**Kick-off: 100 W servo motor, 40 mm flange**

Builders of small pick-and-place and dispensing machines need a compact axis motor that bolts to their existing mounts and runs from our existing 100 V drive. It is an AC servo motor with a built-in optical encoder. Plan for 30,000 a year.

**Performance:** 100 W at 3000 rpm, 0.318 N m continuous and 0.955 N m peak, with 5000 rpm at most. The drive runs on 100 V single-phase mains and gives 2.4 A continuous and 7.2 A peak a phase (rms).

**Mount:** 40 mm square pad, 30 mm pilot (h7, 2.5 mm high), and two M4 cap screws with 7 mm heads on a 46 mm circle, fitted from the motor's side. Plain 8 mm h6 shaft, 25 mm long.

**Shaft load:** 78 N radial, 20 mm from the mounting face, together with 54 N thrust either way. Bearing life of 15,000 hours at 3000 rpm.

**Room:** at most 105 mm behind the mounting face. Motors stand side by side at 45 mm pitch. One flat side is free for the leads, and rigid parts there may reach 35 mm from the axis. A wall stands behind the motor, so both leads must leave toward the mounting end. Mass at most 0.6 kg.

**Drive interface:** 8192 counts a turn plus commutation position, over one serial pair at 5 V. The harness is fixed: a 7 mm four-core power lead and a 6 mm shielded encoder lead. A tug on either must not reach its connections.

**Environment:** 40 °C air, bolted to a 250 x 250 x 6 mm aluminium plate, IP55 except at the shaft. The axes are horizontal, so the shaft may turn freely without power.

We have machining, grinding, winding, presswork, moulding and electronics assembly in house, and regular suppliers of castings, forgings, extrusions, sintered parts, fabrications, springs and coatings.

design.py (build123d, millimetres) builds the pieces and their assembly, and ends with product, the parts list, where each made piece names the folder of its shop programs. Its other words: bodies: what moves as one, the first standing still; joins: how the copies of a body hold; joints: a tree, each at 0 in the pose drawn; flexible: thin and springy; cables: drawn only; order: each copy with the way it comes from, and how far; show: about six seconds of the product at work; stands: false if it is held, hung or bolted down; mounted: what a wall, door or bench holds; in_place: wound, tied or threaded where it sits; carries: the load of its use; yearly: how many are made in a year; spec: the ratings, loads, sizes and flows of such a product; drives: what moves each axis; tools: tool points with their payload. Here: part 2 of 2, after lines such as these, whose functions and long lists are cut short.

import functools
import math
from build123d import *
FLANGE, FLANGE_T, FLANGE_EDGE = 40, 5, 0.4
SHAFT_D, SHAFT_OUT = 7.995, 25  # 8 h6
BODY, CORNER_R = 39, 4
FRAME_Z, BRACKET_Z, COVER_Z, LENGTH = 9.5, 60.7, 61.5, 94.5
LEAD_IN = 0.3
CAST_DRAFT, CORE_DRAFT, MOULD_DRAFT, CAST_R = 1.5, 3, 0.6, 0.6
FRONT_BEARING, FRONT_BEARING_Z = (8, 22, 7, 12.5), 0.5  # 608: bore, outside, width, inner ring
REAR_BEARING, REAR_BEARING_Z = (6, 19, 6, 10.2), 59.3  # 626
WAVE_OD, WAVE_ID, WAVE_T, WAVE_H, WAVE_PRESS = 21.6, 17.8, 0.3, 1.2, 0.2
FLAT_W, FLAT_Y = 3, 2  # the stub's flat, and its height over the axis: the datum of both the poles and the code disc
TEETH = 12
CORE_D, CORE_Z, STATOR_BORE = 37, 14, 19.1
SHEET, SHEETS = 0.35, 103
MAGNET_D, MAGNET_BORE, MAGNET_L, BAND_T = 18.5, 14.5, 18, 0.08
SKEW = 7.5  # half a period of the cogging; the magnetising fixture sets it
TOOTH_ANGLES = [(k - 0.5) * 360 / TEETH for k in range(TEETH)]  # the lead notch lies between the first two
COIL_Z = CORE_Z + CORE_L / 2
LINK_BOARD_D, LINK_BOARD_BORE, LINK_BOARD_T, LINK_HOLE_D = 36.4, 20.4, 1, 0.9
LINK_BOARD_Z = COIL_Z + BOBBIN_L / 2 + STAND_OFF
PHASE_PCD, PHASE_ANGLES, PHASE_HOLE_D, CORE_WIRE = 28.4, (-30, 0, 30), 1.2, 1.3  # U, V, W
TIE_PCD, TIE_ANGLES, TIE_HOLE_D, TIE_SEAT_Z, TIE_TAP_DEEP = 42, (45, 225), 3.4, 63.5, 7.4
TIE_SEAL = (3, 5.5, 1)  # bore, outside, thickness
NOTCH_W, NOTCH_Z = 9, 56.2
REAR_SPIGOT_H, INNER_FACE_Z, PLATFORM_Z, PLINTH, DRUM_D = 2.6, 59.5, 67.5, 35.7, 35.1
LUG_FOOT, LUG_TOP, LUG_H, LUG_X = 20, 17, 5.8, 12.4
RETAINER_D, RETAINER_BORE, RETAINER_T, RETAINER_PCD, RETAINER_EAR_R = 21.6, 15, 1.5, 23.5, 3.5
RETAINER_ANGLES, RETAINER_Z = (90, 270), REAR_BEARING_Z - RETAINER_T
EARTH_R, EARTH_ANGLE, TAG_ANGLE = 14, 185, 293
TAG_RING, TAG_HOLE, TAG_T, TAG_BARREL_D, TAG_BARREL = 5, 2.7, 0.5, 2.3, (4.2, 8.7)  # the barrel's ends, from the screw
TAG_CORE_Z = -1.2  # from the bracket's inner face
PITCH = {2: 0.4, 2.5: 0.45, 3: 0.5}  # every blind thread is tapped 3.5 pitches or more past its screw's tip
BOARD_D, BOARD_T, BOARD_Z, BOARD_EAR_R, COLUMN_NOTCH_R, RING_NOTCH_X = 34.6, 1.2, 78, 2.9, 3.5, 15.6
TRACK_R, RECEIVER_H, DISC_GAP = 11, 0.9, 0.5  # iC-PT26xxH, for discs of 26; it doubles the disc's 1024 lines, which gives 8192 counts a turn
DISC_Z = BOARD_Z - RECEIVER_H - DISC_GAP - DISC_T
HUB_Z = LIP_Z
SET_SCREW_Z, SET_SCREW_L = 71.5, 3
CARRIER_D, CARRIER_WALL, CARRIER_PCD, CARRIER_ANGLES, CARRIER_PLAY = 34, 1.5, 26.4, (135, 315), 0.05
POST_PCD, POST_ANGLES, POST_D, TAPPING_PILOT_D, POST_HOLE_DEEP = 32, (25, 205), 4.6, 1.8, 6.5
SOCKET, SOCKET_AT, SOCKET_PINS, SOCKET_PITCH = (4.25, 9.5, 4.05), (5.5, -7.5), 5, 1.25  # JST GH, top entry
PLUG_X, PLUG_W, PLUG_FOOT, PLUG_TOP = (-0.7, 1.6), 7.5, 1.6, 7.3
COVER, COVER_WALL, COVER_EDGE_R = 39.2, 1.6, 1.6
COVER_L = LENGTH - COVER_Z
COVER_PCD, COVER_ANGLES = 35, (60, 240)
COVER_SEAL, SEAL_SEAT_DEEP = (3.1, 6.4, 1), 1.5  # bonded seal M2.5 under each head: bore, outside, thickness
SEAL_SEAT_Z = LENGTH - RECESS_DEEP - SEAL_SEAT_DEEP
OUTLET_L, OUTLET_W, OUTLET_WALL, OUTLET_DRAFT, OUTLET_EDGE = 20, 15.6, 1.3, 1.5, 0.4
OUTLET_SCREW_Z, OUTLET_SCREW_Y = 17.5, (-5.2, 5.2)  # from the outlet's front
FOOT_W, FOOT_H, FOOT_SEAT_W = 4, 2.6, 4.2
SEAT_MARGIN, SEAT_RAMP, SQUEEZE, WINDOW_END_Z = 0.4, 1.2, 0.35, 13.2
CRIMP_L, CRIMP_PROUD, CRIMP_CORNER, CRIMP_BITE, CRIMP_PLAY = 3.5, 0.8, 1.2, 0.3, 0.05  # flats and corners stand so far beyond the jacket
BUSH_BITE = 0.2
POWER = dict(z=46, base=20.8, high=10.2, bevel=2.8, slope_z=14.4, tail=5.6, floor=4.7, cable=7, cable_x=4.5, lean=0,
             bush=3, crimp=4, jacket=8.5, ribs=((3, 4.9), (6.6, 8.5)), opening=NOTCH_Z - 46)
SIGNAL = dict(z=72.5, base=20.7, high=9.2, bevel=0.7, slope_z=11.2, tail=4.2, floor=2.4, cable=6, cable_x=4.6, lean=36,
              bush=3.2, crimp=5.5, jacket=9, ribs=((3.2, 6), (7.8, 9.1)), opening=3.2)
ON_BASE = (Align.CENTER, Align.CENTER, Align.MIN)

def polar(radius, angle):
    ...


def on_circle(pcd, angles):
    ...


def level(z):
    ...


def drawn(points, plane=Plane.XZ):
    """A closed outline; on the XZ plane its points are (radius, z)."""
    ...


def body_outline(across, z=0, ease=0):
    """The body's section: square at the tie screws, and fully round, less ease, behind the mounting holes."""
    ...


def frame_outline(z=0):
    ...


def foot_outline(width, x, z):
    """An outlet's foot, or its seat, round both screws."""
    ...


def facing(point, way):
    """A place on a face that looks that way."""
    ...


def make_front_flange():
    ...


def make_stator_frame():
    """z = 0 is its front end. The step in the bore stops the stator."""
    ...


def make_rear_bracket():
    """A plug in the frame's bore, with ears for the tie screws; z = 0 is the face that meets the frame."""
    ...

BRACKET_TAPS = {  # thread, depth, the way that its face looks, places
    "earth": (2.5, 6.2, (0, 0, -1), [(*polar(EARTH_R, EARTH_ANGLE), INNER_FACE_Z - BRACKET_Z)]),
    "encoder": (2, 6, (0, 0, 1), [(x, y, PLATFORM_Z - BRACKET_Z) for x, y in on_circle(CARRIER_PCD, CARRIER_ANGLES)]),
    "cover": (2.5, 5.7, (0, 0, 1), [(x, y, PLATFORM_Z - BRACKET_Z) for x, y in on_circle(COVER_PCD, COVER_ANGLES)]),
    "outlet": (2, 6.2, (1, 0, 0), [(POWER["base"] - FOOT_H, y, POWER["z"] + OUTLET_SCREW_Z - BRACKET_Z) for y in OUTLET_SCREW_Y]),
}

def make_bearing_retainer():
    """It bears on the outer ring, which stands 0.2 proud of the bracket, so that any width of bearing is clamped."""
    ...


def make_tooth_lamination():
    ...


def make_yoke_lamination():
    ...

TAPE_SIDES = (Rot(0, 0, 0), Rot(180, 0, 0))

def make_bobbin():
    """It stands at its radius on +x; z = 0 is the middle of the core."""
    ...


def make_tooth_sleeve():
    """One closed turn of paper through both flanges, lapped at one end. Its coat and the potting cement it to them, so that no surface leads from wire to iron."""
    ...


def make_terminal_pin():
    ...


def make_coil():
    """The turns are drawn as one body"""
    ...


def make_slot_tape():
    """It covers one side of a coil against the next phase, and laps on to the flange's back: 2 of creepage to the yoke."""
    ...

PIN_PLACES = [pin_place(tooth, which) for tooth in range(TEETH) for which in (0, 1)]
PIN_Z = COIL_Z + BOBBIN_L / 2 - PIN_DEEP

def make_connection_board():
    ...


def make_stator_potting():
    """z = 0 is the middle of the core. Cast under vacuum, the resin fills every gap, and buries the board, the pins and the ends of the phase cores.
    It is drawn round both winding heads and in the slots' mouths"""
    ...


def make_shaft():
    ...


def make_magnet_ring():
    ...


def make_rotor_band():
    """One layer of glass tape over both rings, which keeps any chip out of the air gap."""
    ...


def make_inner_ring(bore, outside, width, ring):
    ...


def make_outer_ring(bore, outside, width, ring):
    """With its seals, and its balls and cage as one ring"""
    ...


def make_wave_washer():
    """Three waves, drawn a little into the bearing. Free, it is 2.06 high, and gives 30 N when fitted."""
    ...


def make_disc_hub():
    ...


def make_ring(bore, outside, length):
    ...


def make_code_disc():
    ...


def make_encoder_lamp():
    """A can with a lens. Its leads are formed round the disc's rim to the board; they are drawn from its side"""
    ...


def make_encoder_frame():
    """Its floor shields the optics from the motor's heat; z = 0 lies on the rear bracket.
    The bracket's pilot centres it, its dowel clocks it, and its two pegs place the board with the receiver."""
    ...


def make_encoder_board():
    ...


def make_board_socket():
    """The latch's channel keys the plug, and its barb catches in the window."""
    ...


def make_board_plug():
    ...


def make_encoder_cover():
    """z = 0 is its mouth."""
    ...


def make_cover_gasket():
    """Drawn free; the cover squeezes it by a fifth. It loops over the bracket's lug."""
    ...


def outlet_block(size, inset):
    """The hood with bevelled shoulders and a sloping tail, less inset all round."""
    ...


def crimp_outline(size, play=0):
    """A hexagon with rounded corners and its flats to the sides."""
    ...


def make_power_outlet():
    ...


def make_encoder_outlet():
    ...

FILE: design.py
def cable_plane(size):
    """Square to the cable where it leaves the outlet; its normal points inward."""
    return Plane((size["cable_x"], 0, 0), x_dir=(0, 1, 0), z_dir=Vector(0, 0, 1).rotate(Axis.Y, -size["lean"]))


def crimp_place(size):
    return Location(cable_plane(size).offset(size["crimp"]))


def cable_pin(size):
    """The bush's bore; behind it, a leaning cable's crimp ring dips through the seat."""
    with BuildPart() as pin:
        with Locations(cable_plane(size).offset(size["crimp"])):
            Cylinder(size["cable"] / 2 - BUSH_BITE, 2 * OUTLET_W, align=(Align.CENTER, Align.CENTER, Align.MAX))
            if size["lean"]:
                Cylinder(size["cable"] / 2 + CRIMP_CORNER, CRIMP_L, align=ON_BASE)
    return pin.part


def grommet(size, under):
    """The outlet's seat, shaped to the body under it, in one moulding with the bush, which is tight on the cable. Drawn free."""
    front, rear, low = -SEAT_MARGIN, OUTLET_L + SEAT_MARGIN, BODY / 2 - size["base"]
    with BuildPart() as seal:
        extrude(drawn([(SQUEEZE, front), (SQUEEZE, rear), (-4, rear), (-4, front - SEAT_RAMP), (low + 0.4, front - SEAT_RAMP)]), amount=OUTLET_W / 2 + SEAT_MARGIN, both=True)
        with Locations((-size["base"], 0, -size["z"])):
            add(under, mode=Mode.SUBTRACT)
        with BuildPart():
            add(outlet_block(size, OUTLET_WALL - SQUEEZE))
            split(bisect_by=level(size["bush"]), keep=Keep.BOTTOM)
        with BuildSketch(Plane.YZ.offset(-4)):
            with Locations((0, size["opening"])):
                Rectangle(NOTCH_W, WINDOW_END_Z - size["opening"], align=(Align.CENTER, Align.MIN))
        extrude(amount=4 + SQUEEZE, mode=Mode.SUBTRACT)
        extrude(foot_outline(FOOT_W, -4, OUTLET_SCREW_Z), amount=4 + SQUEEZE, mode=Mode.SUBTRACT)
        add(cable_pin(size), mode=Mode.SUBTRACT)
    return seal.part


def make_crimp_ring(size):
    """A copper sleeve, drawn as it is crimped into the jacket."""
    with BuildPart() as ring:
        extrude(crimp_outline(size), amount=CRIMP_L)
        Hole(size["cable"] / 2 - CRIMP_BITE)
    return ring.part


def make_power_grommet():
    """Under the outlet's cross wall, a tongue fills the frame's notch down to the bracket's spigot."""
    with BuildPart() as body:
        extrude(frame_outline(), amount=BRACKET_Z)
        extrude(frame_outline(BRACKET_Z), amount=LUG_H + SEAT_MARGIN, taper=CAST_DRAFT)
        with BuildSketch(level(NOTCH_Z)):
            Rectangle(BODY, NOTCH_W, align=(Align.MIN, Align.CENTER))
            Circle(CORE_D / 2 - SQUEEZE / 2, mode=Mode.SUBTRACT)
        extrude(amount=BRACKET_Z - NOTCH_Z, mode=Mode.SUBTRACT)
    return grommet(POWER, body.part)


def make_encoder_grommet():
    with BuildPart() as body:
        extrude(body_outline(COVER, COVER_Z), amount=COVER_L, taper=MOULD_DRAFT)
    return grommet(SIGNAL, body.part)


# ---------------------------------------------------------------- standard parts

def make_pan_screw(d, length, head_d, head_h, point=0.25):
    """Cross-recessed pan head; z = 0 is the face that bears on the work."""
    with BuildPart() as screw:
        with BuildSketch(Plane.XZ):
            with BuildLine():
                Polyline((0.3 * head_d, head_h), (0, head_h), (0, -length), (d / 2 - min(point, 0.4 * d), -length), (d / 2, point - length),
                         (d / 2, 0), (head_d / 2, 0), (head_d / 2, 0.42 * head_h))
                TangentArc((head_d / 2, 0.42 * head_h), (0.3 * head_d, head_h), tangent=(0, 1))
            make_face()
        revolve(axis=Axis.Z)
        wing = [(-0.25 * head_d, head_h), (-0.07 * head_d, 0.3 * head_h), (0.07 * head_d, 0.3 * head_h), (0.25 * head_d, head_h)]
        for plane in (Plane.XZ, Plane.YZ):
            extrude(drawn(wing, plane), amount=0.06 * head_d, both=True, mode=Mode.SUBTRACT)
    return screw.part


def make_set_screw():
    with BuildPart() as screw:
        Cylinder(1, SET_SCREW_L, align=(Align.CENTER, Align.CENTER, Align.MAX))
        chamfer(screw.edges().sort_by(Axis.Z)[0], 0.25)
        with BuildSketch():
            RegularPolygon(0.45, 6, major_radius=False)
        extrude(amount=-1.2, mode=Mode.SUBTRACT)
    return screw.part


def make_earth_tag():
    """A ring terminal whose barrel is crimped on the core; z = 0 lies on the bracket. Its teeth lock the screw and bite the metal; they are drawn pressed flat."""
    with BuildPart() as tag:
        with BuildSketch():
            Circle(TAG_RING / 2)
            Rectangle(TAG_BARREL[1], TAG_BARREL_D - TAG_T, align=(Align.MIN, Align.CENTER))
            Circle(TAG_HOLE / 2, mode=Mode.SUBTRACT)
            with PolarLocations(TAG_HOLE / 2, 6):
                Rectangle(1, 0.5, mode=Mode.SUBTRACT)
        extrude(amount=-TAG_T)
        with BuildSketch(Plane.YZ.offset(TAG_BARREL[0])):
            with Locations((0, TAG_CORE_Z)):
                Circle(TAG_BARREL_D / 2)
                Circle(CORE_WIRE / 2, mode=Mode.SUBTRACT)
        extrude(amount=TAG_BARREL[1] - TAG_BARREL[0])
    return tag.part


POWER_PLUG_H, POWER_PLUG_PITCH, SIGNAL_PLUG_H = 8, 6.35, 12


def make_power_plug():
    """Four poles in line, keyed by a flat on the first, with a latch each side; the cores enter at x = 0."""
    with BuildPart() as plug:
        Box(15, 27.4, POWER_PLUG_H, align=(Align.MIN, Align.CENTER, Align.CENTER))
        fillet(plug.edges().filter_by(Axis.X), 1)
        for start, reach, radius, mode in ((15, 12, 2.7, Mode.ADD), (27, -10, 1.8, Mode.SUBTRACT), (27, -10, 1.05, Mode.ADD)):
            with BuildSketch(Plane.YZ.offset(start)):
                with GridLocations(POWER_PLUG_PITCH, 0, 4, 1):
                    Circle(radius)
            extrude(amount=reach, mode=mode)
        with Locations((21, -1.5 * POWER_PLUG_PITCH, 2.8)):
            Box(12, 5, 1, mode=Mode.SUBTRACT)
        for side in (-1, 1):
            latch = [(4, 13.7), (4, 16.2), (22, 16.2), (24, 15), (21, 14), (21, 15), (7, 15), (7, 13.7)]
            extrude(drawn([(x, side * y) for x, y in latch], Plane.XY), amount=2, both=True)
    return plug.part


def make_encoder_plug():
    """Six poles in a shell with two bevelled corners, as IEEE 1394; the cable enters at x = 0."""
    with BuildPart() as plug:
        with Locations((8, 0, 0)):
            Box(25, 18.8, SIGNAL_PLUG_H, align=(Align.MIN, Align.CENTER, Align.CENTER))
        fillet(plug.edges(), 2)
        with BuildSketch(Plane.YZ.offset(8)):
            Circle(4.9)
        extrude(amount=-8, taper=5)
        shell = [(-5.5, -2.7), (3.8, -2.7), (5.5, -1), (5.5, 1), (3.8, 2.7), (-5.5, 2.7)]
        extrude(drawn(shell, Plane.YZ.offset(33)), amount=8, dir=(1, 0, 0))
        with Locations((41, -0.4, 0)):
            Box(12, 7.4, 1.8, mode=Mode.SUBTRACT)
    return plug.part



MOTOR = Location(Plane((0, 0, FLANGE / 2), x_dir=(0, -1, 0), z_dir=(-1, 0, 0)))
PLUGS = {"power": ((18, -142, POWER_PLUG_H / 2), 190), "encoder": ((16, -114, SIGNAL_PLUG_H / 2), 172)}  # place and heading


def at(z, x=0, y=0, turn=0):
    return MOTOR * Location((x, y, z), (0, 0, turn))


def screw_places(taps, grip):
    """Screws in a set of the bracket's tapped holes, through grip of work."""
    way, points = BRACKET_TAPS[taps][2:]
    return [at(BRACKET_Z) * facing(Vector(point) + Vector(way) * grip, way) for point in points]


def plug_place(name):
    return Location(PLUGS[name][0], (0, 0, PLUGS[name][1]))


if __name__ == "__main__":
    tooth, yoke, bobbin, coil, magnet = make_tooth_lamination(), make_yoke_lamination(), make_bobbin(), make_coil(), make_magnet_ring()
    tie_screw, cover_screw, earth_screw = make_pan_screw(3, 60, 5.6, 2.4), make_pan_screw(2.5, 28, 5, 2.1), make_pan_screw(2.5, 5, 5, 2.1)
    frame_screw, retainer_screw, outlet_screw = (make_pan_screw(2, length, 4, 1.6) for length in (6, 10, 12))
    board_screw, tapping_screw = (make_pan_screw(2.2, length, 4.2, 1.8, 1.7) for length in (6.5, 13))
    pin, sleeve, tape, tie_seal, cover_seal = make_terminal_pin(), make_tooth_sleeve(), make_slot_tape(), make_ring(*TIE_SEAL), make_ring(*COVER_SEAL)
    assembly = Compound(children=[
        at(0) * make_front_flange(),  # Front flange-1
        at(FRAME_Z) * make_stator_frame(),  # Stator frame-1
        at(BRACKET_Z) * make_rear_bracket(),  # Rear bracket-1
        *[at(TIE_SEAT_Z, x, y) * tie_seal for x, y in on_circle(TIE_PCD, TIE_ANGLES)],  # Tie screw seal
        *[at(TIE_SEAT_Z + TIE_SEAL[2], x, y) * tie_screw for x, y in on_circle(TIE_PCD, TIE_ANGLES)],  # Tie screw
        *[at(CORE_Z + k * SHEET, turn=TOOTH_ANGLES[0]) * tooth for k in range(SHEETS)],  # Tooth lamination
        *[at(CORE_Z + k * SHEET, turn=TOOTH_ANGLES[0]) * yoke for k in range(SHEETS)],  # Yoke lamination
        *[at(COIL_Z, turn=angle) * bobbin for angle in TOOTH_ANGLES],  # Bobbin
        *[at(COIL_Z, turn=angle) * sleeve for angle in TOOTH_ANGLES],  # Tooth sleeve
        *[at(COIL_Z, turn=angle) * coil for angle in TOOTH_ANGLES],  # Coil
        *[at(PIN_Z, x, y) * pin for x, y in PIN_PLACES],  # Terminal pin
        *[at(COIL_Z, turn=angle) * side * tape for angle in TOOTH_ANGLES for side in TAPE_SIDES],  # Slot tape
        at(LINK_BOARD_Z) * make_connection_board(),  # Connection board-1
        at(COIL_Z) * make_stator_potting(),  # Stator potting-1
        at(0) * make_shaft(),  # Shaft-1
        *[at(CORE_Z + k * MAGNET_L, turn=k * SKEW) * magnet for k in range(2)],  # Magnet ring
        at(CORE_Z + LEAD_IN) * make_rotor_band(),  # Rotor band-1
        at(FRONT_BEARING_Z) * make_inner_ring(*FRONT_BEARING),  # Front bearing inner ring-1
        at(FRONT_BEARING_Z) * make_outer_ring(*FRONT_BEARING),  # Front bearing outer ring-1
        at(FRONT_BEARING_Z - WAVE_H) * make_wave_washer(),  # Wave washer-1
        at(REAR_BEARING_Z) * make_inner_ring(*REAR_BEARING),  # Rear bearing inner ring-1
        at(REAR_BEARING_Z) * make_outer_ring(*REAR_BEARING),  # Rear bearing outer ring-1
        at(RETAINER_Z) * make_bearing_retainer(),  # Bearing retainer-1
        *[at(PLATFORM_Z, x, y) * retainer_screw for x, y in on_circle(RETAINER_PCD, RETAINER_ANGLES)],  # Retainer screw
        at(INNER_FACE_Z, *polar(EARTH_R, EARTH_ANGLE), TAG_ANGLE) * make_earth_tag(),  # Earth tag-1
        screw_places("earth", TAG_T)[0] * earth_screw,  # Earth screw-1
        at(PLATFORM_Z) * make_encoder_frame(),  # Encoder frame-1
        *[place * frame_screw for place in screw_places("encoder", CARRIER_WALL)],  # Encoder frame screw
        at(PLATFORM_Z + CARRIER_WALL, -TRACK_R) * make_encoder_lamp(),  # Encoder lamp-1
        at(HUB_Z) * make_disc_hub(),  # Disc hub-1
        at(DISC_Z) * make_code_disc(),  # Code disc-1
        at(SET_SCREW_Z) * facing((0, FLAT_Y + SET_SCREW_L, 0), (0, 1, 0)) * make_set_screw(),  # Set screw-1
        at(BOARD_Z) * make_encoder_board(),  # Encoder board-1
        *[at(BOARD_Z + BOARD_T, x, y) * board_screw for x, y in on_circle(POST_PCD, POST_ANGLES)],  # Board screw
        at(BOARD_Z + BOARD_T, *SOCKET_AT) * make_board_socket(),  # Board socket-1
        at(BOARD_Z + BOARD_T, *SOCKET_AT) * make_board_plug(),  # Board plug-1
        at(BRACKET_Z) * make_cover_gasket(),  # Cover gasket-1
        at(COVER_Z) * make_encoder_cover(),  # Encoder cover-1
        *[at(SEAL_SEAT_Z, x, y) * cover_seal for x, y in on_circle(COVER_PCD, COVER_ANGLES)],  # Cover screw seal
        *[at(SEAL_SEAT_Z + COVER_SEAL[2], x, y) * cover_screw for x, y in on_circle(COVER_PCD, COVER_ANGLES)],  # Cover screw
        at(POWER["z"], POWER["base"]) * make_power_grommet(),  # Power grommet-1
        at(POWER["z"], POWER["base"]) * crimp_place(POWER) * make_crimp_ring(POWER),  # Power cable crimp ring-1
        at(POWER["z"], POWER["base"]) * make_power_outlet(),  # Power outlet-1
        *[place * outlet_screw for place in screw_places("outlet", FOOT_H + POWER["floor"])],  # Power outlet screw
        at(SIGNAL["z"], SIGNAL["base"]) * make_encoder_grommet(),  # Encoder grommet-1
        at(SIGNAL["z"], SIGNAL["base"]) * crimp_place(SIGNAL) * make_crimp_ring(SIGNAL),  # Encoder cable crimp ring-1
        at(SIGNAL["z"], SIGNAL["base"]) * make_encoder_outlet(),  # Encoder outlet-1
        *[at(SIGNAL["z"] + OUTLET_SCREW_Z) * facing((SIGNAL["base"] + SIGNAL["floor"], y, 0), (1, 0, 0)) * tapping_screw for y in OUTLET_SCREW_Y],  # Encoder outlet screw
        plug_place("power") * make_power_plug(),  # Power plug-1
        plug_place("encoder") * make_encoder_plug(),  # Encoder plug-1
    ])


def spot(z, x, y, way):
    """A cable's point and heading, given in the motor's own frame."""
    plane = Plane(MOTOR)
    return ["stator", list(plane.from_local_coords((x, y, z))), list(plane.from_local_coords(way) - plane.origin)]


def lying(x, y, z, heading, fall=0):
    return ["stator", [x, y, z], [*polar(1, heading), -fall]]


def at_plug(name, x, y=0):
    place = plug_place(name) * Location((x, y, 0))
    return lying(*place.position, PLUGS[name][1])


def in_bush(size, along, x=0, y=0):
    """A point of the cable inside its grommet, heading inward."""
    plane = cable_plane(size)
    point = plane.from_local_coords((y, -x, along))
    return spot(size["z"] + point.Z, size["base"] + point.X, point.Y, plane.z_dir)


def phase_core(k):
    """From the jacket round through the notch, and down through the resin into its plated hole."""
    (x, y), lane = polar(PHASE_PCD / 2, PHASE_ANGLES[k]), k - 0.5
    return [in_bush(POWER, POWER["jacket"], 0, lane * CORE_WIRE), spot(CORES_Z, POWER["base"] + 0.6, lane * CORES_PITCH, INWARD),
            spot(CORES_Z, CORE_D / 2 - 0.6, lane * CORES_PITCH, INWARD), spot(LINK_BOARD_Z + LINK_BOARD_T, x, y, (0, 0, -1))]


def earth_core():
    """It is the longest core, so that the bracket can lie beside the frame; its slack runs round between resin and spigot."""
    barrel = Vector(polar(EARTH_R, EARTH_ANGLE)) + Vector(polar(TAG_BARREL[1], TAG_ANGLE))
    return [in_bush(POWER, POWER["jacket"], 0, -1.5 * CORE_WIRE), spot(CORES_Z, POWER["base"] + 0.6, -1.5 * CORES_PITCH, INWARD),
            spot(CORES_Z - 0.4, CORE_D / 2 - 0.8, -1.8 * CORES_PITCH, (-1, -0.6, -0.4)),
            *[spot(EARTH_WAY_Z, *polar(EARTH_WAY_R, angle), (*polar(1, angle - 90), 0)) for angle in EARTH_WAY_ANGLES],
            spot(INNER_FACE_Z + TAG_CORE_Z, barrel.X, barrel.Y, (*polar(-1, TAG_ANGLE), 0))]


def signal_core(k):
    """A service loop of 55 over the board, which lets the cover lie beside the motor while the plug is mated."""
    lane = k - (SOCKET_PINS - 1) / 2
    return [in_bush(SIGNAL, SIGNAL["jacket"], 0, lane * SIGNAL_WIRE), *[spot(z, x, y + lane, way) for z, x, y, way in SERVICE_LOOP],
            spot(BOARD_Z + BOARD_T + PLUG_TOP, SOCKET_AT[0] + sum(PLUG_X) / 2, SOCKET_AT[1] + lane * SOCKET_PITCH, (0, 0, -1))]


def backward(point):
    return [point[0], point[1], [-v for v in point[2]]]


def outward(angle):
    return spot(0, 0, 0, (*polar(1, angle), 0))[2]


def copies(name, count):
    return [f"{name}-{k + 1}" for k in range(count)]


def put(*names, way, travel):
    return {"put": list(names), "from": list(way), "travel": travel}


def stack(name):
    first, *rest = copies(name, SHEETS)
    return [{"put": [first]}, *[put(sheet, way=REAR, travel=2) for sheet in rest]]


def bonded(name):
    sheets = copies(name, SHEETS)
    return [[a, b, "glue"] for a, b in zip(sheets, sheets[1:])]


def thread(d, deep, way, point):
    return {"male": False, "d": d, "pitch": PITCH[d], "from": list(point), "to": list(Vector(point) - Vector(way) * deep)}


def made(folder, material, finish, **more):
    return {"folder": folder, "material": material, "finish": finish, **more}


FRONT, REAR, CABLE_SIDE, ABOVE = (1, 0, 0), (-1, 0, 0), (0, -1, 0), (0, 0, 1)
INWARD = (-1, 0, 0)  # from the cable side toward the axis, in the motor's own frame
SIGNAL_WIRE, JACKET_STRIP = 0.8, 22
CORES_Z, CORES_PITCH = 58.4, 1.8  # where the power cores pass the notch
EARTH_WAY_Z, EARTH_WAY_R, EARTH_WAY_ANGLES = 56.8, 17.4, (330, 290, 254)
SERVICE_LOOP = ((84, 13, 0, INWARD), (84, -7, -1, (-1, -0.2, 0)), (87.5, -10.5, -2.5, (0, -0.3, 1)), (91, -7, -4.2, (1, -0.35, 0)), (91, 1.5, -7.2, (1, -0.15, 0)))
PAINT, OUTLET_GREY, RUBBER = "#232228 paint", "#2e2d35 plastic", "#1b1a1f rubber"
PHASE_COLOURS, EARTH_COLOUR = ("red plastic", "white plastic", "blue plastic"), "#8fb52a plastic"
SIGNAL_COLOURS = ("grey plastic", "white plastic", "light blue plastic", "black plastic", "red plastic")

product = {
    "name": "AC servo motor, 100 W, 100 V, 3000 rpm, 40 mm flange",
    "yearly": 30000,
    "pieces": {
        "Front flange": made("front_flange", "aluminium A380", PAINT, threads=[thread(3, TIE_TAP_DEEP, (0, 0, 1), (x, y, FRAME_Z)) for x, y in on_circle(TIE_PCD, TIE_ANGLES)]),
        "Stator frame": made("stator_frame", "aluminium 6063-T6", PAINT),
        "Rear bracket": made("rear_bracket", "aluminium A380", PAINT, threads=[thread(d, deep, way, point) for d, deep, way, points in BRACKET_TAPS.values() for point in points]),
        "Tooth lamination": made("tooth_lamination", "electrical steel M270-35A", "steel"),
        "Yoke lamination": made("yoke_lamination", "electrical steel M270-35A", "steel"),
        "Bobbin": made("bobbin", "PPS-GF40", "#e8e2cf plastic"),
        "Terminal pin": {"bought": "bobbin pin 0.6 x 4.5, tinned phosphor bronze, pointed, knurled shank", "material": "phosphor bronze", "finish": "tinned", "grams": 0.011},
        "Coil": {"bought": "enamelled copper winding wire 0.425, class F, coil of 35 turns, 0.37 ohm, 2.4 A", "material": "copper", "finish": "copper", "grams": 4},
        "Tooth sleeve": {"bought": "aramid insulating paper tape 0.13 x 6, class H, with a heat-set coat", "material": "aramid paper", "finish": "#e9dfc0 plastic", "grams": 0.055, "flexible": True},
        "Slot tape": {"bought": "self-adhesive polyimide insulating tape 0.05 x 8, class H", "material": "polyimide", "finish": "#c9821c plastic", "grams": 0.022, "flexible": True},
        "Stator potting": {"bought": "mineral-filled epoxy resin for vacuum potting, class F", "material": "epoxy resin", "finish": "#b9772f plastic", "grams": 8},
        "Rotor band": {"bought": "glass banding tape 0.08, epoxy prepreg, class F", "material": "glass fibre epoxy", "finish": "#b8b092 plastic", "grams": 0.3},
        "Connection board": made("connection_board", "FR4", "green"),
        "Shaft": made("shaft", "steel C45", "bright steel"),
        "Magnet ring": {"bought": "rotor ring magnet 18.5 x 14.5 x 18, sintered neodymium N42SH, radially oriented, resin coated, magnetised to 8 poles on the rotor", "material": "neodymium", "finish": "#8d8672 paint", "grams": 13.9},
        "Front bearing inner ring": {"bought": "BEARING 608"},
        "Front bearing outer ring": {"bought": "BEARING 608"},
        "Rear bearing inner ring": {"bought": "BEARING 626"},
        "Rear bearing outer ring": {"bought": "BEARING 626"},
        "Wave washer": {"bought": "wave spring washer for bearing 608, 21.6 x 17.8 x 0.3, 30 N", "material": "spring steel", "finish": "bright steel", "grams": 0.277, "flexible": True},
        "Bearing retainer": made("bearing_retainer", "steel DC01", "zinc steel", threads=[thread(2, RETAINER_T, (0, 0, 1), (x, y, RETAINER_T)) for x, y in on_circle(RETAINER_PCD, RETAINER_ANGLES)]),
        "Earth tag": {"bought": "crimp ring terminal M2.5, bare, 0.5 mm2, with locking teeth", "material": "phosphor bronze", "finish": "tinned", "grams": 0.2},
        "Encoder frame": made("encoder_frame", "PPS-GF40", "#e3d8bd plastic"),
        "Encoder lamp": {"bought": "infrared LED 850 nm, 50 mA at most, collimated, 4 mm can with formed leads", "material": "steel", "finish": "nickel", "grams": 0.25},
        "Code disc": {"bought": "encoder code disc 26 x 8.1 x 1, chrome on glass, 1024 lines, index and 8-pole commutation tracks, for iC-PT26xxH", "material": "glass", "finish": "clear", "grams": 1.2},
        "Disc hub": made("disc_hub", "brass C360", "brass"),
        "Encoder board": made("encoder_board", "FR4", "green"),
        "Board socket": {"bought": "JST GH socket BM05B-GHS-TBT, 5 poles, 1 A", "material": "PA6-GF30", "finish": "#efe9da plastic", "grams": 0.2},
        "Board plug": {"bought": "JST GH latching plug GHR-05V-S with crimp contacts, 1 A", "material": "PBT-GF30", "finish": "white plastic", "grams": 0.15},
        "Cover gasket": made("cover_gasket", "rubber NBR", RUBBER),
        "Encoder cover": made("encoder_cover", "PBT-GF30 V0", "#2c2826 plastic"),
        "Power grommet": made("power_grommet", "rubber NBR", RUBBER),
        "Encoder grommet": made("encoder_grommet", "rubber NBR", RUBBER),
        "Power outlet": made("power_outlet", "PBT-GF30 V0", OUTLET_GREY),
        "Encoder outlet": made("encoder_outlet", "PBT-GF30 V0", OUTLET_GREY),
        "Power cable crimp ring": {"bought": "crimp sleeve for 7 mm cable, tinned copper, 3.5 long, hexagon crimp 8.6", "material": "copper", "finish": "tinned", "grams": 1},
        "Encoder cable crimp ring": {"bought": "crimp sleeve for 6 mm cable, tinned copper, 3.5 long, hexagon crimp 7.6", "material": "copper", "finish": "tinned", "grams": 0.85},
        "Power plug": {"bought": "cable plug Universal Mate-N-Lok 350779-1, 4 poles with pins, 600 V, 13 A", "material": "PA6", "finish": "#efe9da plastic", "grams": 6},
        "Encoder plug": {"bought": "shielded cable plug, IEEE 1394 style, 6 poles, 5 V, 0.5 A", "material": "PBT-GF30", "finish": "black plastic", "grams": 10},

        # Every machine screw but the earth screw, and the set screw, takes medium threadlocker.
        "Tie screw": {"bought": "cross-recessed pan head through screw, M3 x 60, head 5.6, 8.8", "material": "steel", "finish": "zinc steel", "grams": 3.4,
                      "threads": [{"male": True, "d": 3, "pitch": PITCH[3], "from": [0, 0, -35], "to": [0, 0, -60]}]},
        "Tie screw seal": {"bought": "flat sealing ring 3 x 5.5 x 1, soft aluminium, captive on an M3 screw", "material": "aluminium", "finish": "aluminium", "grams": 0.045},
        "Cover screw seal": {"bought": "bonded seal M2.5, 3.1 x 6.4 x 1, steel with a nitrile lip", "material": "steel", "finish": "blackened steel", "grams": 0.16},
        "Cover screw": {"bought": "ISO7045 M2.5x28", "finish": "blackened steel"},  # 0.14 N m: 280 N, or 15 MPa under the seal's steel ring
        "Earth screw": {"bought": "ISO7045 M2.5x5"},
        "Retainer screw": {"bought": "ISO7045 M2x10"},
        "Encoder frame screw": {"bought": "ISO7045 M2x6"},
        "Power outlet screw": {"bought": "ISO7045 M2x12", "finish": "blackened steel"},
        "Encoder outlet screw": {"bought": "TAPPING 2.2x13", "finish": "blackened steel"},
        "Board screw": {"bought": "TAPPING 2.2x6.5"},
        "Set screw": {"bought": "ISO4026 M2x3"},
    },
    "bodies": {
        "stator": ["Front flange-1"],
        "rotor": ["Shaft-1", *copies("Magnet ring", 2), "Rotor band-1", "Front bearing inner ring-1", "Rear bearing inner ring-1", "Disc hub-1", "Code disc-1", "Set screw-1"],
    },
    "joins": [
        *bonded("Tooth lamination"),  # the strip carries a bonding varnish, which is cured with the stack under pressure
        *bonded("Yoke lamination"),
        # Every yoke sheet is bonded to the frame, and the potting sets every tooth in its notch; one sheet in 17 is listed
        *[[sheet, "Stator frame-1", "glue"] for sheet in copies("Yoke lamination", SHEETS)[::17]],
        *[[a, b, "glue"] for a, b in zip(copies("Tooth lamination", SHEETS)[::17], copies("Yoke lamination", SHEETS)[::17])],
        *[[coil, bobbin, "linked"] for coil, bobbin in zip(copies("Coil", TEETH), copies("Bobbin", TEETH))],
        *[[sleeve, bobbin, "glue"] for sleeve, bobbin in zip(copies("Tooth sleeve", TEETH), copies("Bobbin", TEETH))],
        *[[pin, f"Bobbin-{k // 2 + 1}", "press"] for k, pin in enumerate(copies("Terminal pin", 2 * TEETH))],
        *[[pin, f"Coil-{k // 2 + 1}", "solder"] for k, pin in enumerate(copies("Terminal pin", 2 * TEETH))],
        *[[pin, "Connection board-1", "solder"] for pin in copies("Terminal pin", 2 * TEETH)],
        *[[tape, f"Bobbin-{k // 2 + 1}", "glue"] for k, tape in enumerate(copies("Slot tape", 2 * TEETH))],
        *[[wetted, "Stator potting-1", "glue"] for wetted in (*copies("Bobbin", TEETH), "Connection board-1", "Stator frame-1")],
        # Toughened epoxy with glass beads for an even line of 0.05, set at 80 C: the rings are in compression when cold, and bear 36 MPa at 100 C
        *[[ring, "Shaft-1", "glue"] for ring in copies("Magnet ring", 2)],
        *[["Rotor band-1", ring, "glue"] for ring in copies("Magnet ring", 2)],
        ["Front bearing inner ring-1", "Shaft-1", "press"],  # k5, against a shoulder
        ["Rear bearing inner ring-1", "Shaft-1", "press"],
        ["Code disc-1", "Disc hub-1", "glue"],
        ["Encoder lamp-1", "Encoder frame-1", "glue"],
        ["Encoder lamp-1", "Encoder board-1", "solder"],
        ["Board socket-1", "Encoder board-1", "solder"],
        ["Board plug-1", "Board socket-1", "snap"],
        # Anaerobic flange sealant on the spigots and the whole joint faces, round the tie holes too; the metal still touches, and the tie screws hold
        ["Front flange-1", "Stator frame-1", "glue"],
        ["Rear bracket-1", "Stator frame-1", "glue"],
        # Elastic adhesive sealant on both faces of each grommet and round its bush, so that the seal doesn't depend on the squeeze alone
        *[["Power grommet-1", other, "glue"] for other in ("Stator frame-1", "Rear bracket-1", "Power outlet-1")],
        *[["Encoder grommet-1", other, "glue"] for other in ("Encoder cover-1", "Encoder outlet-1")],
    ],
    "joints": [{"name": "shaft", "type": "hinge", "on": "stator", "moves": "rotor", "at": [0, 0, FLANGE / 2], "axis": list(FRONT)}],
    "drives": [{"joint": "shaft", "by": ["Coil-1", "Magnet ring-1"], "rated": 0.318, "peak": 0.955, "speed": 3000 * 6, "brake": False}],
    "tools": [{"on": "Shaft-1", "at": [SHAFT_OUT - 5, 0, FLANGE / 2], "payload_kg": 8}],  # it lifts nothing: this is the rated 78 N across the shaft
    # Rails, both from the separate servo drive, which limits the current and whose fused supply the machine's stop button cuts:
    #   three phases, 100 V class, 2.4 A rated and 7.2 A peak: power plug, ETFE cores U red, V white and W blue of 0.5 mm2,
    #     connection board, terminal pins, four coils in series a phase, star point; the green-yellow core is crimped in the earth tag,
    #     and the tie screws clamp bracket, frame and flange together on machined faces that are masked from paint
    #   5 V, 180 mA at most: encoder plug, red 5 V and black 0 V, board plug, encoder board, lamp; the count returns on the
    #     light blue and white RS-485 pair; the grey drain wire carries the shield
    # There is no brake, fan or thermistor.
    "cables": [
        {"d": POWER["cable"], "finish": RUBBER, "through": [
            backward(in_bush(POWER, POWER["jacket"])), backward(in_bush(POWER, 0)), lying(-33.5, -27, 20, -14), lying(-14.5, -34, 19, -23, 0.06),
            lying(7.5, -41, 17, -10, 0.11), lying(45, -44, 9, -8, 0.2), lying(78, -50, 5, -16, 0.06), lying(110, -90, POWER_PLUG_H / 2, -90),
            lying(70, -133, POWER_PLUG_H / 2, -172), at_plug("power", -JACKET_STRIP)]},
        *[{"d": CORE_WIRE, "finish": colour, "through": phase_core(k)} for k, colour in enumerate(PHASE_COLOURS)],
        {"d": CORE_WIRE, "finish": EARTH_COLOUR, "through": earth_core()},
        *[{"d": CORE_WIRE, "finish": colour, "through": [at_plug("power", -JACKET_STRIP, CORE_WIRE * (k - 1.5)), at_plug("power", 0, POWER_PLUG_PITCH * (k - 1.5))]}
          for k, colour in enumerate((*PHASE_COLOURS, EARTH_COLOUR))],
        {"d": SIGNAL["cable"], "finish": RUBBER, "through": [
            backward(in_bush(SIGNAL, SIGNAL["jacket"])), backward(in_bush(SIGNAL, 0)), lying(-65.5, -31.3, 19.8, -41, 0.05), lying(-56.5, -37, 19, -21, 0.07), lying(-32.5, -43.5, 17, -19, 0.08),
            lying(0, -53.3, 14.5, -8, 0.09), lying(38, -55, 9, -8, 0.12), lying(74, -61, SIGNAL_PLUG_H / 2, -15), lying(97, -89, SIGNAL_PLUG_H / 2, -90),
            lying(68, -118, SIGNAL_PLUG_H / 2, -180), at_plug("encoder", 0)]},
        *[{"d": SIGNAL_WIRE, "finish": colour, "through": signal_core(k)} for k, colour in enumerate(SIGNAL_COLOURS)],
    ],
    "order": [
        {"group": "tooth stack", "steps": stack("Tooth lamination")},
        {"group": "yoke stack", "steps": stack("Yoke lamination")},
        *[{"group": f"wound bobbin {k + 1}", "steps": [
            {"put": [f"Tooth sleeve-{k + 1}"]},  # on the winder's mandrel
            put(f"Bobbin-{k + 1}", way=outward(angle), travel=8),
            put(f"Terminal pin-{2 * k + 1}", f"Terminal pin-{2 * k + 2}", way=REAR, travel=4),
            {"put": [f"Coil-{k + 1}"], "in_place": "wound"},  # the winder wraps both ends on the pins, which are then dip-soldered
            put(f"Slot tape-{2 * k + 1}", f"Slot tape-{2 * k + 2}", way=outward(angle), travel=8)]} for k, angle in enumerate(TOOTH_ANGLES)],
        {"group": "wound core", "steps": [
            {"put": ["@tooth stack"]},  # on a mandrel, which keeps it round
            *[put(f"@wound bobbin {k + 1}", way=outward(angle), travel=10) for k, angle in enumerate(TOOTH_ANGLES)],
            put("@yoke stack", way=FRONT, travel=45),  # the bobbins' noses lead it on, and the ram stops on both stacks, flush
            put("Connection board-1", way=REAR, travel=5)]},  # the phase cores are soldered through it first, their grommet and ring on the cable
        {"group": "rear end", "steps": [
            {"put": ["Rear bracket-1"]},
            put("Earth tag-1", way=FRONT, travel=6),
            put("Earth screw-1", way=FRONT, travel=10)]},
        {"group": "magnet rotor", "steps": [
            {"put": ["Shaft-1"]},
            put("Magnet ring-1", way=REAR, travel=65),
            put("Magnet ring-2", way=REAR, travel=50),
            # Once banded, both rings are magnetised in one shot, with their skew, in a fixture that is keyed on the stub's flat; then the rotor is balanced
            {"put": ["Rotor band-1"], "in_place": "wound"}]},
        {"group": "rotor with rear bearing", "steps": [
            {"put": ["@magnet rotor"]},
            put("Bearing retainer-1", way=REAR, travel=22),
            put("Rear bearing inner ring-1", "Rear bearing outer ring-1", way=REAR, travel=20)]},
        {"group": "optics", "steps": [
            {"put": ["Encoder frame-1"]}, put("Encoder lamp-1", way=REAR, travel=12)]},
        # The hub is clamped by its set screw on a mandrel like the stub. Under a camera the disc's track is centred within 0.005,
        # and its index is turned to the flat; then light sets the glue
        {"group": "disc", "steps": [
            {"put": ["Disc hub-1"]}, put("Code disc-1", way=REAR, travel=4)]},
        {"group": "board", "steps": [
            {"put": ["Encoder board-1"]}, put("Board socket-1", way=REAR, travel=4)]},
        {"group": "encoder lead's end", "steps": [
            {"put": ["Encoder grommet-1"]}, put("Encoder cable crimp ring-1", way=in_bush(SIGNAL, 0)[2], travel=6)]},
        {"put": ["Stator frame-1"]},
        put("@wound core", way=REAR, travel=52),  # a jig clocks the yoke's grooves to the notch
        {"put": ["Stator potting-1"], "in_place": "poured"},
        put("@rotor with rear bearing", way=REAR, travel=90),  # held between centres, clear of the bore; the retainer's ears enter their nests
        put("@rear end", way=REAR, travel=20),
        put(*copies("Retainer screw", 2), way=REAR, travel=14),
        put("Front bearing inner ring-1", "Front bearing outer ring-1", way=FRONT, travel=36),  # in the open, with the anvil on the shaft's rear end
        put("Wave washer-1", way=FRONT, travel=28),
        put("Front flange-1", way=FRONT, travel=40),
        put(*copies("Tie screw seal", 2), way=REAR, travel=6),
        put(*copies("Tie screw", 2), way=REAR, travel=65),
        put("Power grommet-1", way=CABLE_SIDE, travel=6),
        put("Power cable crimp ring-1", way=CABLE_SIDE, travel=10),
        put("Power outlet-1", way=CABLE_SIDE, travel=15),
        put(*copies("Power outlet screw", 2), way=CABLE_SIDE, travel=18),
        put("@optics", way=REAR, travel=14),
        put(*copies("Encoder frame screw", 2), way=REAR, travel=20),
        put("@disc", way=REAR, travel=16),
        put("Set screw-1", way=ABOVE, travel=20),  # on the flat, which puts the commutation tracks within 2 degrees of the poles
        put("@board", way=REAR, travel=6),
        put(*copies("Board screw", 2), way=REAR, travel=10),
        put("Cover gasket-1", way=REAR, travel=25),
        # The plug has passed the cover's window. The shaft is turned, and the offset of the index from the induced voltage is written to the EEPROM
        put("Board plug-1", way=REAR, travel=6),
        put("Encoder cover-1", way=REAR, travel=28),
        put(*copies("Cover screw seal", 2), way=REAR, travel=5),
        put(*copies("Cover screw", 2), way=REAR, travel=35),
        put("@encoder lead's end", way=CABLE_SIDE, travel=8),
        put("Encoder outlet-1", way=CABLE_SIDE, travel=15),
        put(*copies("Encoder outlet screw", 2), way=CABLE_SIDE, travel=18),
        put("Power plug-1", "Encoder plug-1", way=ABOVE, travel=15),  # they come fitted to their leads
    ],
    "show": [
        {"move": {"shaft": 90}, "seconds": 0.7},
        {"move": {"shaft": 180}, "seconds": 0.7},
        {"move": {"shaft": -180}, "seconds": 1.4},
        {"move": {"shaft": 1440}, "seconds": 3.2, "steady": True},
    ],
    "carries": [{"on": ["Shaft-1"], "newtons": 78}],
    "stands": False,
    "mounted": ["Front flange-1"],
    "spec": {
        "grams": 500,
        "volts": 100,
        "watts": 100,
        "ip": 55,
        "mates": [["Front flange-1", "PCD 46"]],
        "loads": [{"joint": "shaft", "newton_metres": 0.955}, {"on": "Shaft-1", "newtons": 54, "way": list(REAR), "at": [SHAFT_OUT, 0, FLANGE / 2]}],
    },
}
